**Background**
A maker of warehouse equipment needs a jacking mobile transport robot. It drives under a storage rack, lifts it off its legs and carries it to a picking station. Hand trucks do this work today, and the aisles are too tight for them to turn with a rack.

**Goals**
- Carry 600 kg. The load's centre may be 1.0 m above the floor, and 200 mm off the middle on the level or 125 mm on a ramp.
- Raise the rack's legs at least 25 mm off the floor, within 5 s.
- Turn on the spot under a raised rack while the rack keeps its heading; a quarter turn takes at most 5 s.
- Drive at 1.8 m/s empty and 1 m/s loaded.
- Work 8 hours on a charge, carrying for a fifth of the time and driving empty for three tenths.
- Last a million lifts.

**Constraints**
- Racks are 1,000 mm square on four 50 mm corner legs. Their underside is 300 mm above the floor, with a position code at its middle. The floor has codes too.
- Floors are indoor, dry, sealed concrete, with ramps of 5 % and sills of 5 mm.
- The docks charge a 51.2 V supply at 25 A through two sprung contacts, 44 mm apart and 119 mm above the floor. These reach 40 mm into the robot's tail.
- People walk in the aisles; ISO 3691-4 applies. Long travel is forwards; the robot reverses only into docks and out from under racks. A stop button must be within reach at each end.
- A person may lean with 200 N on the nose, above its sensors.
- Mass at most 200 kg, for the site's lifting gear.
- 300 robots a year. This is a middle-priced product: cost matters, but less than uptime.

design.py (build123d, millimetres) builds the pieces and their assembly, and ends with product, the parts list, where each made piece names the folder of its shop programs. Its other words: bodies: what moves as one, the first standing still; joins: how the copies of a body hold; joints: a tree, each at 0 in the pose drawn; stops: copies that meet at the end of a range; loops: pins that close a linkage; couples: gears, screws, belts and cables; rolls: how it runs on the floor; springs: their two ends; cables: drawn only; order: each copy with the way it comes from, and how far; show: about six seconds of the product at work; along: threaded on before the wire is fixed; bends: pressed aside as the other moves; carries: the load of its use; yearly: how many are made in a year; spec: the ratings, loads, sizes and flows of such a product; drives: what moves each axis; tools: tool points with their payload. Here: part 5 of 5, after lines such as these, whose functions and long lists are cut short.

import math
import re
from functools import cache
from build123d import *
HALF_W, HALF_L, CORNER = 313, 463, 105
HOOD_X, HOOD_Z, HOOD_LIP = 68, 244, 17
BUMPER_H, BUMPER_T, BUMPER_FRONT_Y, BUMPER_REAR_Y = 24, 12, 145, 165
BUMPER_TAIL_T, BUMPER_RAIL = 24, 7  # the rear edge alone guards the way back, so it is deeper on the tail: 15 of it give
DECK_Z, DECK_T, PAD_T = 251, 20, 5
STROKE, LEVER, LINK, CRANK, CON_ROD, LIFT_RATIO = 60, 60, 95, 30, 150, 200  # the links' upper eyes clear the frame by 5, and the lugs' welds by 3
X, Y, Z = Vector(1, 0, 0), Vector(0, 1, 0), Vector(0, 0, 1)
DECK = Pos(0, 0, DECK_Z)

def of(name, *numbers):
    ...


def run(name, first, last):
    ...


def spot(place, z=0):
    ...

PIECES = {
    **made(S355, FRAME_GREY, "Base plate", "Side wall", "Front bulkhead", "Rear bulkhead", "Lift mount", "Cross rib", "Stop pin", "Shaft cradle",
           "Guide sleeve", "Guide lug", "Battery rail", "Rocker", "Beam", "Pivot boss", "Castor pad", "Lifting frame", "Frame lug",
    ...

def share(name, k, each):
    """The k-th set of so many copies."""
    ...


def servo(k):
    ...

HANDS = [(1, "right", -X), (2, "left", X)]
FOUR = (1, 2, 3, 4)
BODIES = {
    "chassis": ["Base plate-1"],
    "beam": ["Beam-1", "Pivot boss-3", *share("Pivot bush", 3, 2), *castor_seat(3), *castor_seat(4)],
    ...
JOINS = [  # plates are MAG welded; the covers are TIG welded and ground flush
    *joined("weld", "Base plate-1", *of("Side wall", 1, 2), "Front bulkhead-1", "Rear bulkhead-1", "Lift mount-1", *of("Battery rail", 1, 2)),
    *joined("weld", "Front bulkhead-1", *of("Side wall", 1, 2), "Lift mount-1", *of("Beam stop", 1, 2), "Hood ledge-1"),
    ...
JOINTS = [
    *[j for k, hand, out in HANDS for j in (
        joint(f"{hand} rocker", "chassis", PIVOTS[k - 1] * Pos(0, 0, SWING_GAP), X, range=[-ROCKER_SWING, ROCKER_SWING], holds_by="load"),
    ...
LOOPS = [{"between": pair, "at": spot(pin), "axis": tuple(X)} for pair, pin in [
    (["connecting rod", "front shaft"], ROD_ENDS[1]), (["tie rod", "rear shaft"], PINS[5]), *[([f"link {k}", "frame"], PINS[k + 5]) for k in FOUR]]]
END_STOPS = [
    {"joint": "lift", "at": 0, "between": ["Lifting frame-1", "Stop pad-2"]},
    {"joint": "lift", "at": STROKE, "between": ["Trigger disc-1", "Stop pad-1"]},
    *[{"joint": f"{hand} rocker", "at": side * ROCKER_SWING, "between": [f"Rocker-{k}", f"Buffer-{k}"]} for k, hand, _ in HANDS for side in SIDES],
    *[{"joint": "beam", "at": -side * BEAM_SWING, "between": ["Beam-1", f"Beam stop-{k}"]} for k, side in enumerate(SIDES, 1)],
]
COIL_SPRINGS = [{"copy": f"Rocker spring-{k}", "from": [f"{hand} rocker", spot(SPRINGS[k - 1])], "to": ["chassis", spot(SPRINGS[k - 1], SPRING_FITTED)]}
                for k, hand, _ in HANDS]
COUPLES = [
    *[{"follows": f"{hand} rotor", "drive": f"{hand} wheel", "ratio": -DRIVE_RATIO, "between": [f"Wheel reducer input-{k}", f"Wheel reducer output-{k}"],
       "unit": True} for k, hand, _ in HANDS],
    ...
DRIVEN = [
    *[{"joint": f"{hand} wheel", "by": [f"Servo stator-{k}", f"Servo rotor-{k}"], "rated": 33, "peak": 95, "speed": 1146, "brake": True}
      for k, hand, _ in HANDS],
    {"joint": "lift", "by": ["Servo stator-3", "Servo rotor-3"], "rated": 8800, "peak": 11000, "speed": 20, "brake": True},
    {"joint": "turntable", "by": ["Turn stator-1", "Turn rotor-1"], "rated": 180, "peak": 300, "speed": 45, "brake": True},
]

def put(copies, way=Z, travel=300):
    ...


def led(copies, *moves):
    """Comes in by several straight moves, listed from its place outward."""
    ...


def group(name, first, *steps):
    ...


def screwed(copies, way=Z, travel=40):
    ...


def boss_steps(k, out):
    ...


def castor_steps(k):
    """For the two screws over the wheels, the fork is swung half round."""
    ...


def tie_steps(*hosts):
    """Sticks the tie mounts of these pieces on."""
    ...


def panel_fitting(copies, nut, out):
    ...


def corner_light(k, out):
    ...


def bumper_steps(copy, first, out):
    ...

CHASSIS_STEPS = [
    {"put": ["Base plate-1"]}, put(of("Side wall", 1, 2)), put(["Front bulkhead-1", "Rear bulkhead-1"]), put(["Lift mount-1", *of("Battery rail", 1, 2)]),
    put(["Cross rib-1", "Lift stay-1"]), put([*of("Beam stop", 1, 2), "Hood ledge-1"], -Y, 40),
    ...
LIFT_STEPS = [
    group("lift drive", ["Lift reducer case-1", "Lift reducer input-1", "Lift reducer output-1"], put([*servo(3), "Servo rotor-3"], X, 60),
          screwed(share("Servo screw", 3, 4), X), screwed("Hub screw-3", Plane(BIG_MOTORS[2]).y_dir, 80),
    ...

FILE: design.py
RUNNING_GEAR_STEPS = [
    put("Pivot pin-3", -Y, 40), screwed(share("Pivot screw", 3, 4), -Y),
    group("beam", "Beam-1", put(of("Castor pad", 3, 4), -Z, 20), *boss_steps(3, -Y)),
    led("@beam", -68 * Y, 250 * Z), put("Pivot shim-3", -Y, 20), put("Pivot circlip-3", -Y, 20), put(of("Beam block", 1, 2), -Y, 30),
    *castor_steps(3), *castor_steps(4),
    *[step for k, hand, out in HANDS for step in (
        put([f"Pivot pin-{k}", f"Buffer-{k}"], out, 40), screwed(share("Pivot screw", k, 4), out),
        group(f"{hand} drive", [f"Wheel reducer {part}-{k}" for part in ("case", "input", "output")],
              put([*servo(k), f"Servo rotor-{k}"], -out, 60), screwed(share("Servo screw", k, 4), -out), screwed(f"Hub screw-{k}", Z, 80)),
        group(f"{hand} rocker", f"Rocker-{k}", put(f"Castor pad-{k}", -Z, 20), put(f"Spring seat-{k}", out, 20), *boss_steps(k, out),
              put(f"@{hand} drive", out, 200), screwed(share("Drive screw", k, 4), -out)),
        put(f"@{hand} rocker", out), put(f"Pivot shim-{k}", out, 20), put(f"Pivot circlip-{k}", out, 20),
        *castor_steps(k),
        put(f"Spring tube-{k}"), put(f"Rocker spring-{k}"), put(f"Spring cap-{k}"), screwed(f"Spring screw-{k}", Z, 200),  # the screw draws the spring down
        group(f"{hand} wheel", f"Wheel hub-{k}", put(f"Tyre-{k}", out, 60)), put(f"@{hand} wheel", out, 80), screwed(share("Wheel screw", k, 8), out),
        put(f"Servo drive-{k}", out, 100), screwed(share("Servo drive screw", k, 2), out),
        put(f"Side tray-{k}", out, 100), screwed(share("Side tray screw", k, 2), out))],
    put(of("Cover socket", 1, 2), -X, 100), screwed(run("Socket screw", 3, 6), -X),
]
TURNTABLE_STEPS = [
    put(of("Race dowel", 1, 2), Z, 40), put(["Inner race-1", "Outer race-1"], Z, 60), screwed(run("Race screw", 1, 8)),
    put("Pinion-1", Z, 60), put("Pinion washer-1", Z, 20), screwed("Pinion screw-1"),
    screwed(of("Hex spacer", *FOUR)), group("guard", "Guard lid-1", put("Lift guard-1", -Z, 20)), put("@guard", Z, 80), screwed(of("Guard screw", *FOUR)),
    group("upper camera", "Camera tray-1", put("Camera well-1", Z, 100), put("Well floor-1", -Z, 20), put("Grommet-1", -Z, 20),
          put("Code camera-2", Z, 140), screwed(of("Camera screw", 3, 4), -Z),
          put("Proximity switch-3", Z, 60), screwed("Switch nut-5"), screwed("Switch nut-6", -Z)),
    put("@upper camera", Z, 140), screwed(of("Tray screw", 1, 2)),
]
ELECTRIC_STEPS = [
    put("Servo drive-4"), screwed(of("Servo drive screw", 7, 8), Y), led("Computer-1", -55 * Y, 250 * Z), screwed(of("Unit screw", 19, 20)),
    group("front sensors", "Sensor bracket-1", put(run("Clinch nut", 9, 12), -Z, 20), put("Depth camera-1", -Y, 40), screwed(of("Camera screw", 5, 6), Y)),
    put("@front sensors"), screwed(of("Bracket screw", 1, 2), Z, 200),
    put(["Scanner body-1", "Scanner optics-1"], Z, 120), screwed(of("Scanner screw", *FOUR)),
    put(["Battery socket-1", "Plus pin-1", "Minus pin-1"], Y, 60), screwed(of("Socket screw", 1, 2), Y),
    put("Battery-1", Y, 220), put("Battery clamp-1"), screwed(of("Clamp screw", 1, 2)),
]
COVER_STEPS = [
    group("front cover", "Front skirt-1", put("Front top-1", Z, 20), put("Step wall-1", Z, 20), put(of("Hatch corner", 1, 2), Z, 20), *corner_light(1, -X - Y),
          *corner_light(2, X - Y), *bumper_steps("Front bumper-1", 1, -Y),
          put("Display-1", -Y, 40), screwed(of("Display screw", *FOUR), Y),
          *[step for k in FOUR for step in panel_fitting([f"Button body-{k}", f"Button cap-{k}"], k, -Y)],
          *panel_fitting(["Stop body-1", "Stop head-1"], 6, -Y), *panel_fitting(["Switch body-1", "Switch knob-1"], 8, -Y),
          *panel_fitting("Service socket-1", 9, -X), *tie_steps("Front skirt-1", "Front top-1")),
    led("@front cover", -8 * Y, 260 * Z), screwed(of("Cover screw", 1, 2), -Y), put("Scanner hood-1", Z, 100), screwed(of("Cover screw", 3, 4)),
    group("rear cover", "Rear skirt-1", put(of("Clinch nut", *FOUR), -Y, 20), put("Rear top-1", Y, 150), put("Hump wall-1", Z, 80), put("Hump lid-1", Z, 20),
          *corner_light(3, Y - X), *corner_light(4, X + Y), *bumper_steps("Rear bumper-1", 5, Y),
          *panel_fitting(["Button body-5", "Button cap-5"], 5, Y), *panel_fitting(["Stop body-2", "Stop head-2"], 7, Y),
          *panel_fitting("Rear sensor-1", 10, Y), *panel_fitting("Charge socket-1", 11, Y), *tie_steps("Rear skirt-1", "Rear top-1", "Hump lid-1")),
    put("@rear cover", Y, 350), screwed(run("Cover screw", 5, 8)),
    put(of("Cover plug", 1, 2), -X, 60),  # each cover is wired on the bench, and its loom ends in one plug
    group("door", "Battery door-1", put(["Charge block-1", "Minus pad-1", "Plus pad-1"], -Y, 30), screwed(of("Charge screw", 1, 2), Y)),
    put("@door", Y, 40), screwed(of("Door screw", *FOUR), Y),
    *[step for k, hand, out in HANDS for step in (
        group(f"{hand} panel", f"Side panel-{k}", put(share("Clinch nut", k + 2, 2), -out, 20), put(share("Clinch nut", k + 6, 2), -Z, 20), put(f"Arch liner-{k}", -out, 120),
              put(f"Antenna-{k}", out, 30), screwed(share("Antenna screw", k, 2), out)),
        put(f"@{hand} panel", out, 120), screwed(share("Panel screw", 2 * k - 1, 2)), screwed(share("Panel screw", 2 * k, 2), Z, 240))],
]
DECK_STEPS = [
    put(of("Deck dowel", 1, 2), Z, 40), put("Deck spacer-1", Z, 40),
    group("deck", "Deck-1", put("Centre ring-1", Z, 30), screwed([*of("Ring screw", *FOUR), "Home target-1"], -Z), put("Deck pad-1", Z, 20)),
    put("@deck", Z, 60), screwed(run("Deck screw", 1, 8), Z, 60),
]

# ---- Cables
BEND_RADIUS = {3: 10, 4: 15, 5: 20, 6: 20, 8: 25, 10: 30}
RED, DARK, GREY, ORANGE, GREEN, VIOLET, SAFE, BLUE = (f"{colour} rubber"
    for colour in ("#b01c18", "black", "#77797c", "#e0701c", "#2c8c48", "#6c3c98", "#d8c018", "#2858b0"))


def laid(d, body, start, moves):
    """Points and headings of a cable. Each word of its moves gives the coordinates that change up to the next bend."""
    corners, points = [Vector(start)], []
    for move in moves.split():
        changed = dict(re.findall(r"([xyz])(-?[0-9.]+)", move))
        corners.append(Vector([float(changed.get(axis, v)) for axis, v in zip("xyz", corners[-1])]))
    ways = [(b - a).normalized() for a, b in zip(corners, corners[1:])]
    bends = [0, *[BEND_RADIUS[d] * math.tan(math.radians(u.get_angle(v) / 2)) for u, v in zip(ways, ways[1:])], 0]
    for k, way in enumerate(ways):
        for p in (corners[k] + way * bends[k], corners[k + 1] - way * bends[k + 1]):
            if not points or math.dist(p, points[-1][1]) > 1:
                points.append([body, tuple(p), tuple(way)])
    return points


def cable(d, finish, start, moves, loop=None):
    """loop: the stretch on a moving body, from whose end the cable hangs free to its start on the chassis."""
    return {"d": d, "finish": finish, "through": (laid(d, *loop) if loop else []) + laid(d, "chassis", start, moves)}


# Rails
#   51.2 V, 50 A, and 120 A for 10 s: the battery's drawer connector feeds the fuse block (P1) and its minus bar (P2), in 16 mm2.
#   Drives, fuse 80 A: through the contactor (P3) back to the block's second feed (P4), in 16 mm2. Both wheels at their peak draw 92 A for a second or two.
#     Each branch has its own fuse: wheels and lift 25 A (P5 to P7, 2 x 4 mm2), turntable and brake chopper 15 A (P8, P9, 2 x 2.5 mm2).
#     The precharge unit fills the drives' capacitors through 22 ohm before the contactor closes (P10, P11, S3). The chopper takes what a full battery can't.
#   Charging at the dock, 25 A, fuse 30 A: plus pad, charge relay and fuse (P12, P13); minus pad (P14). The pads are dead until the robot has docked.
#     Their leads unplug at the charge block when the door comes off.
#   Charging by hand, 10 A, fuse 15 A: the charge socket (R7, P15) needs no relay, and so revives a flat battery.
#   24 V, 8 A, fuse 10 A: the converter (P16), enabled by the main switch (F1, P17); to safety controller, board and computer (L1 to L3).
#   5 V, 1 A and 3.3 V, 0.3 A: made on the interface board.
#   A shift: 1100 Wh are usable. Electronics take 80 W, and with a fifth of the time loaded and three tenths empty at 1 m/s the mean is 133 W, for 8 hours.
# Motors, each on its own servo drive (20 A, peak 60 A), which also feeds its 24 V brake: 3 x 2.5 mm2 (turntable: 1.5) and a brake pair in M, the encoder in E
#   right wheel: drive 1, M1, E1; left wheel: drive 2, M2, E2; lift: drive 3, M3, E3; turntable: drive 4, M4, E4.
# Stopping: the safety controller reads stop buttons and bumpers (F2, F3, S5; R1, R2, S6) and the scanner (S4) on two channels. It orders safe stop 1
#   (C1 to C4, which also carry CAN and 24 V): the motors brake at 1 m/s2, the brakes close at rest, and the torque goes off. After a stop button the
#   contactor drops as well (S1). Ordinary ramps are 0.5 m/s2. The controller also reads the battery (C7) and closes the charge relay (S2).
# Speed: it watches both wheels (V1, V2) and the lift switches (S7, S8), chooses the scanner's field to suit, and allows 2 m/s lowered and 1.2 m/s raised.
#   Down a 5 % slope with the load 150 ahead the tyres give only 0.9 m/s2, so the fields allow 0.8 m for braking from 1.2 m/s, and 0.24 m for 0.2 s of response.
#   Backward, where only rear sensor and bumper look, it allows 0.1 m/s. The edge gives 15 mm: 3 to switch, 5 in 50 ms of response, and 5 of braking.
# Pushing by hand: with the drives off, the button on the hump (R3, S6) opens both wheel brakes for as long as it is held.
# Sensors on the computer: scanner, depth camera, code cameras (D1 to D4), inertial unit (C8); display and service socket (F4, F5, D5); antennas (D6, D7).
# On the interface board: buttons (F6 to F9, B1 to B4), light strips (F10, F11, R4, R5, B5 to B8), rear sensor (R6, B9), home switch (B10), speaker (B11).
#   Two of its sensor inputs are spare. There is no fan.
# The looms of the front cover (F) and the rear cover (R) end in one plug each. The fixed runs lie in the trays or are tied to the mounts and to each other.
CABLES = [
    cable(8, RED, (20, 258, 75), "y222 x70z40 y258 x35y296 y360"),  # P1 battery plus to the first feed of the fuse block
    cable(8, DARK, (-20, 258, 75), "y222 x20z40 y262 x10y282 y360"),  # P2 battery minus to the minus bar
    cable(8, RED, (45, 360, 40), "y298 x80y262 y175 x140z80 y211"),  # P3 80 A fuse to contactor
    cable(8, RED, (117, 215, 80), "x-30 y250z40 y268 x-20y288 y360"),  # P4 contactor to the second feed
    cable(10, DARK, (-75, 360, 40), "y320 x-140 x-165y295 x-215 z215 x-248y264 y60 x-260y40 y15 y-5z225 y-30 x-290y-60 y-105 z125 y-145 x-300y-165 y-205 x-264"),  # P5 right drive
    cable(10, DARK, (65, 360, 40), "y310 x135 x165y295 x215 z215 x248y264 y60 x260y40 y15 y-5z225 y-30 x290y-60 y-105 z125 y-145 x300y-165 y-205 x264"),  # P6 left drive
    cable(10, DARK, (25, 360, 40), "y292 x45y270 y-105 y-125z55 y-170 x90 x110z70 x140 x175y-135 x200"),  # P7 lift drive
    cable(8, DARK, (-65, 360, 40), "y310 x-135 x-170y275 x-215 z230 x-170 x-155y285 x-115 z197"),  # P8 turn drive
    cable(6, DARK, (-45, 360, 40), "y290 x-125 x-140z50 x-175 y245 x-220 y155 y140z40 y105 x-180 y136"),  # P9 brake chopper
    cable(4, RED, (120, 211, 80), "y195 x125y185 y165 x150 x160y155 x185 z55"),  # P10 contactor output to precharge unit
    cable(4, RED, (165, 155, 55), "z80 y215 x143"),  # P11 precharge unit to contactor input
    cable(6, RED, (26, 452, 125), "x45 x80z90 x145 z40 y330 x160y310 y295 y265z75 y135 x200 y165 y175z80 y192"),  # P12 plus pad to charge relay
    cable(6, RED, (200, 218, 80), "y235 y265z50 y295 x170 x155z40 x55 y360"),  # P13 charge relay to its fuse
    cable(6, DARK, (26, 452, 115), "x45 x80z80 x135 z40 y320 x75 y360"),  # P14 minus pad to the minus bar
    cable(6, DARK, (-250, 129, 190), "y145 x-220y175 y195 y210z200 y265 z40 x-165 x-130y300 x-55 y360"),  # P15 rear socket to fuse block, charging by hand
    cable(6, DARK, (-35, 360, 40), "y280 x-140 x-160z60 x-195 y235"),  # P16 converter
    cable(4, GREY, (-250, -91, 185), "y-80 x-245y-70 y-40 y-30z195 y75 x-280 y160 x-220 z165 y155z155 z60 y185 x-195y210 y225"),  # P17 front socket to the enable input of the converter
    cable(4, RED, (-115, 230, 61), "z85 x-90 x-75y245 x-10 x0y235 x20 x35z70 x60 y205 x27"),  # L1 converter to safety controller
    cable(4, RED, (-190, 225, 60), "y205 x-215y180 y160 y135z35 y-95 x-220y-105 y-125 z175 y-305 x155 y-270 z151.6"),  # L2 converter to interface board
    cable(4, RED, (-115, 225, 60), "y170 y150z40 y-145 x-50 x-40z50 x-15 y-175 y-190z35 y-305 x-45 x-55z45 x-85 y-335 x-120 y-365 x-95"),  # L3 converter to computer
    cable(10, ORANGE, (-155, 20, 35.2), "y-35 x-140y-55 y-145 x-200 x-220y-125 x-245 x-260z40 x-300 y-185 z125 x-264",
          loop=("right rocker", (-155, 12, 145), "y20")),  # M1 right motor and brake
    cable(10, ORANGE, (155, 20, 35.2), "y-30 x205y-80 y-125 x245 x260z40 x300 y-185 z125 x264", loop=("left rocker", (155, 12, 145), "y20")),  # M2 left motor and brake
    cable(10, ORANGE, (85, -184.5, 95), "y-135 z155 y-75 x155 y-135 z95 x200"),  # M3 lift motor and brake
    cable(8, ORANGE, (-205, 240, 165), "z210 y275 y295z195 y330 x-140 y286", loop=("frame", (125, 240, 170.8), "y198 x-20")),  # M4 turn motor and brake
    cable(5, GREEN, (-95, 25, 32.7), "y-15 y-30z35 y-45 y-60z45 y-90 x-140 y-30 x-170 x-180z40 x-220 y-115 x-290 z85 y-160 z125 x-264",
          loop=("right rocker", (-95, 9, 145), "y25")),  # E1 right encoder
    cable(5, GREEN, (95, 25, 32.7), "y-15 y-30z35 y-45 y-55z40 y-140 x215 x225y-135 x290 z75 y-155z95 z125 x264",
          loop=("left rocker", (95, 9, 145), "y25")),  # E2 left encoder
    cable(5, GREEN, (150, -186.5, 90), "y-135 z50 y-175 z80 x155z90 z120 y-135 x200"),  # E3 lift encoder
    cable(5, GREEN, (-215, 240, 165), "z195 x-210z205 z235 y285 x-165 z197", loop=("frame", (185, 243, 172.3), "y176.5 x-20")),  # E4 turn encoder
    cable(5, VIOLET, (27, 135, 70), "x55 y105 y80z45 y-150 x-100 x-120z40 x-210 x-225y-135 x-285 z90 y-170 x-290y-180 y-225 z130 x-264"),  # C1 safety controller to right drive
    cable(5, VIOLET, (27, 145, 70), "x60 y115 y90z45 y-150 x90 x105y-135 x285 z90 y-170 x290y-180 y-225 z130 x264"),  # C2 safety controller to left drive
    cable(5, VIOLET, (27, 150, 70), "x65 y120 y100z50 y-160 x95 x115y-180 x155 z140 y-135 x200"),  # C3 safety controller to lift drive
    cable(5, VIOLET, (27, 200, 70), "x65 y240 x35 x15z90 x-40 x-55z100 x-180 y285 z130 y315z160 z190 y286"),  # C4 safety controller to turn drive
    cable(4, VIOLET, (27, 170, 70), "x60 z40 y-150 x95 x110z55 x140 y-180 z175 y-210 z151.6"),  # C5 safety controller to interface board
    cable(4, VIOLET, (140, -270, 151.6), "z175 y-300 x-45 z60 x-85 y-335 x-120 y-365 x-95"),  # C6 interface board to computer
    cable(4, VIOLET, (5, 258, 80), "y230 x30 x45z65 x70 y185 x50 x40z70 x27"),  # C7 battery management to safety controller
    cable(4, VIOLET, (15, -120, 51), "z70 x55 y-160 y-185z45 y-325 x120 y-365 x95"),  # C8 inertial unit to computer
    cable(5, SAFE, (27, 155, 70), "x70 y125 y90z35 y-150 x-205 x-225y-130 x-280 z80 y-175 x-290y-190 y-235 z130 x-264"),  # V1 safe speed of the right wheel
    cable(5, SAFE, (27, 160, 70), "x45 x75z40 x115 y15 x150y-20 y-40 x185y-75 y-130 x240 z85 x280 y-175 x290y-190 y-235 z130 x264"),  # V2 safe speed of the left wheel
    cable(4, SAFE, (130, 195, 40), "y175 x55 z70 x27"),  # S1 contactor coil and mirror contact
    cable(4, SAFE, (180, 205, 45), "x155 x130y180 x110 x100z35 x50 z70 x27"),  # S2 charge relay coil and mirror contact
    cable(4, SAFE, (155, 155, 55), "z75 y240 x120 x105z60 x80 y210 x55 x45z70 x27"),  # S3 precharge coil
    cable(5, SAFE, (-20, -350, 155), "x-50 y-305 z40 x50 y-190 y-165z65 y-125 y-110z50 y100 x60y115 y145 y165z70 y195 x27"),  # S4 scanner: supply, field choice and stop outputs
    cable(4, SAFE, (-250, -91, 180), "y-70 z150 y-90 x-245y-100 y-135 z40 x-220 x-205y-150 x55 y120 z70 x27"),  # S5 front socket: stop button and bumper
    cable(4, SAFE, (-250, 129, 185), "y155 y165z195 y190 x-220 y150 z85 y130z65 z40 x-195 x-185z35 x-85 z95 x-25 z73"),  # S6 rear socket: stop button, bumper and brake release
    cable(3, SAFE, (125, 105, 118), "x115 y85 z75 y110 x95 x80y125 x50 x40z70 x27"),  # S7 lift up switch
    cable(3, SAFE, (125, 105, 58), "x115 y85 z80 x135 y105 x85 y130 x50 x40z70 x27"),  # S8 lift down switch
    cable(4, BLUE, (20, -350, 155), "x80 x95y-365 x120 z60 x95"),  # D1 scanner data
    cable(4, BLUE, (0, -436, 80), "y-410 x120 z45 x95"),  # D2 depth camera
    cable(4, BLUE, (26, -10, 115), "x60 z50 y-140 y-155z65 y-175 y-190z50 y-330 x120 y-360 y-370z45 y-390 x95"),  # D3 lower camera
    cable(4, BLUE, (45, 30, 50), "y-105 y-120z65 y-155 y-170z50 y-190 x55y-200 y-335 x80 x90z40 x140 y-370 x120 x110z45 x95",
          loop=("frame", (26, 0, 160), "x44 z125 y30")),  # D4 upper camera
    cable(4, BLUE, (-250, -91, 190), "y-70 x-280 y-110 z120 y-145 x-290y-155 y-180 z40 y-280 x-297y-300 y-385 x-250y-440 x-160 x-135y-410 x-120 x-110z45 x-95"),  # D5 front socket: display and service socket
    cable(3, DARK, (-315, 0, 225), "x-295 y70 x-260 y15 x-250y5 y-5 y-20z210 y-140 z35 x-297 y-385 x-250y-440 x-160 x-135y-415 y-390 x-120 x-110z45 x-95"),  # D6 right antenna, with slack to lay the panel aside
    cable(3, DARK, (315, 0, 225), "x295 y70 x260 y50 x245y35 y25 y10z210 y-140 z168 y-325 x115 y-370 z60 x95"),  # D7 left antenna, with slack to lay the panel aside
    cable(3, GREY, (-245, -125, 173), "z160 y-290 x-230 x-215y-305 x-205 x-195z170 x20 x30y-295 x45 y-270 z151.6"),  # B1 front socket: button and its lamp
    cable(3, GREY, (-245, -120, 173), "z155 y-280 x-215 z175 y-300 x-45 x-35y-295 x60 y-270 z151.6"),  # B2 front socket: button and its lamp
    cable(3, GREY, (-250, -115, 173), "z150 y-130 x-245y-140 y-265 x-250y-275 y-295 x-220 z170 x20 x30z165 x45 x55z170 x75 y-270 z151.6"),  # B3 front socket: button and its lamp
    cable(3, GREY, (-245, -100, 173), "z160 y-115 x-240y-125 y-265 x-230y-275 y-290 x-215 x-200z175 x45 x55z170 x70 y-270 x90 z151.6"),  # B4 front socket: button and its lamp
    cable(3, GREY, (-250, -110, 173), "z145 y-130 x-245y-140 y-260 x-255y-270 y-285 x-215 z175 x45 x60y-270 x110 z151.6"),  # B5 front socket: right light strip
    cable(3, GREY, (-250, -120, 173), "z155 y-135 x-260y-145 y-155 x-250y-165 y-290 x-210 x-195z170 x35 x45z165 x75 x85z170 x125 y-270 z151.6"),  # B6 front socket: left light strip
    cable(3, GREY, (-250, 91, 190), "y80 x-240y70 y60 y50z200 y-70 x-225y-85 y-125 z170 y-190 x110 y-210 z151.6"),  # B7 rear socket: right light strip
    cable(3, GREY, (-250, 129, 180), "y160 x-225 z160 y105 x-220y95 y-100 y-110z170 y-120 x-215y-130 y-185 x125 y-210 z151.6"),  # B8 rear socket: left light strip
    cable(3, GREY, (-250, 91, 185), "y75 y60z200 y50 x-245y40 y-85 x-225 z220 y-125 z200 x-215z190 z175 y-190 x45 y-210 z151.6"),  # B9 rear socket: rear sensor
    cable(3, GREY, (-195, 240, 172), "z190 y210 x-225 y180 y170z180 y160 y150z170 y-180 x-155 x-145z175 x60 y-210 z151.6",
          loop=("frame", (0, 84, 202), "z171 y168 x-20")),  # B10 turntable home switch
    cable(3, GREY, (150, -127, 55), "y-135 x160y-145 y-180 z135 x155z145 z170 y-210 z151.6"),  # B11 speaker
    cable(4, GREY, (-185, -423, 140), "y-405 z170 x-295 y-165 y-155z175 y-145 y-135z180 y-115 x-276"),  # F1 main switch
    cable(4, SAFE, (-185, -423, 90), "y-407 z165 x-280 x-300y-385 y-185 y-170z150 y-155 x-295y-145 y-125 z180 x-276"),  # F2 front stop button
    cable(3, SAFE, (-125, -459, 40), "y-445 x-140 x-150y-455 x-165 z170 y-400 x-290 y-335 y-325z175 y-140 y-130z185 y-115 x-276"),  # F3 front bumper
    cable(4, BLUE, (80, -435, 140), "y-415 z170 y-335 x-290 y-185 y-160z145 y-145 x-295y-135 y-115 z190 x-276"),  # F4 display
    cable(4, BLUE, (-283, -325, 135), "x-265 y-295 x-300 y-140 z230 y-95 z210 x-295z200 z180 x-276"),  # F5 service socket
    cable(3, GREY, (-125, -429, 140), "y-415 z170 y-340 x-280 x-290z160 x-305 y-145 x-270 z180 y-129"),  # F6 button and its lamp
    cable(3, GREY, (-90, -429, 140), "y-415 z170 x-130 y-345 x-275 x-290z155 x-305 y-145 x-265 z180 y-129"),  # F7 button and its lamp
    cable(3, GREY, (-125, -429, 90), "y-410 z165 y-330 x-140 x-150z170 x-260 y-150 y-140z160 y-125 z173"),  # F8 button and its lamp
    cable(3, GREY, (-90, -429, 90), "y-415 x-120 z165 y-325 x-265 y-155 y-145z155 y-125 z173"),  # F9 button and its lamp
    cable(3, GREY, (-310, -335, 60), "x-295 y-320 x-305y-310 y-290 z140 y-155 x-290y-140 y-120 z180 x-276"),  # F10 light strip, front right
    cable(3, GREY, (310, -335, 60), "x295 z75 x305z85 z170 x80 x70y-330 x-270 y-160 y-150z160 y-125 z173"),  # F11 light strip, front left
    cable(4, SAFE, (245, 328, 220), "y310 x220 x205z235 x35 x25y320 x-300 z190 y155 x-270 y129"),  # R1 rear stop button
    cable(3, SAFE, (125, 459, 40), "y450 y440z35 y425 x160 y455 z185 y340 x-290 y185 x-280y175 y165 x-265y150 y129"),  # R2 rear bumper
    cable(4, SAFE, (-245, 334, 220), "y315 x-295 z180 y170 x-270y145 y129"),  # R3 brake release
    cable(3, GREY, (-310, 335, 60), "x-295 z75 x-305z85 z195 y160 x-290 x-280z190 x-265 y129"),  # R4 light strip, rear right
    cable(3, GREY, (310, 335, 60), "x295 z75 x305z85 z185 x-285 y185 x-275y175 y165 x-260y150 y129"),  # R5 light strip, rear left
    cable(3, GREY, (190, 433, 150), "y420 z190 y330 x-155 x-165z180 x-280 y160 x-265y145 y129"),  # R6 rear sensor
    cable(6, DARK, (-190, 433, 150), "y420 y385z185 y345 x-300 y175 x-270y145 y129"),  # R7 charge socket
]

PAYLOAD = 600
product = {
    "name": "Jacking transport robot, 600 kg",
    "yearly": 300,
    "pieces": PIECES,
    "bodies": BODIES,
    "joins": JOINS,
    "joints": JOINTS,
    "stops": END_STOPS,
    "springs": COIL_SPRINGS,
    "bends": [[f"Beam block-{k}", "Beam-1"] for k in (1, 2)],
    "loops": LOOPS,
    "couples": COUPLES,
    "drives": DRIVEN,
    "tools": [{"on": "Deck-1", "at": spot(DECK, DECK_T + PAD_T), "payload_kg": PAYLOAD}],
    "carries": [{"on": ["Deck pad-1"], "newtons": round(9.81 * PAYLOAD)}],
    "rolls": {"along": tuple(-Y), "wheels": [*[[f"{hand} wheel", f"Tyre-{k}"] for k, hand, _ in HANDS],
        *[[f"castor wheels {k}", f"Castor wheels-{k}"] for k in FOUR]]},
    "cables": CABLES,
    "order": [*CHASSIS_STEPS, *LIFT_STEPS, *RUNNING_GEAR_STEPS, *TURNTABLE_STEPS, *ELECTRIC_STEPS, *COVER_STEPS, *DECK_STEPS],
    "show": [
        {"move": {"roll": 400}, "seconds": 1.2},
        {"move": {"lift": STROKE}, "seconds": 1.5},
        {"move": {"turntable": 90}, "seconds": 1.5},
        {"move": {"roll": 900}, "seconds": 1.2},
        {"move": {"lift": 0}, "seconds": 1.2},
    ],
    "spec": {
        "size": [2 * HALF_L + BUMPER_T + BUMPER_TAIL_T, 2 * (HALF_W + BUMPER_T), DECK_Z + DECK_T + PAD_T],  # over the bumpers
        "grams": 160000,
        "volts": 51.2,
        "run_hours": 8,
        "loads": [{"on": "Scanner hood-1", "newtons": 200, "way": tuple(-Z), "at": (0, 10 - HALF_L, HOOD_Z)}],  # a hand that leans on it
    },
}
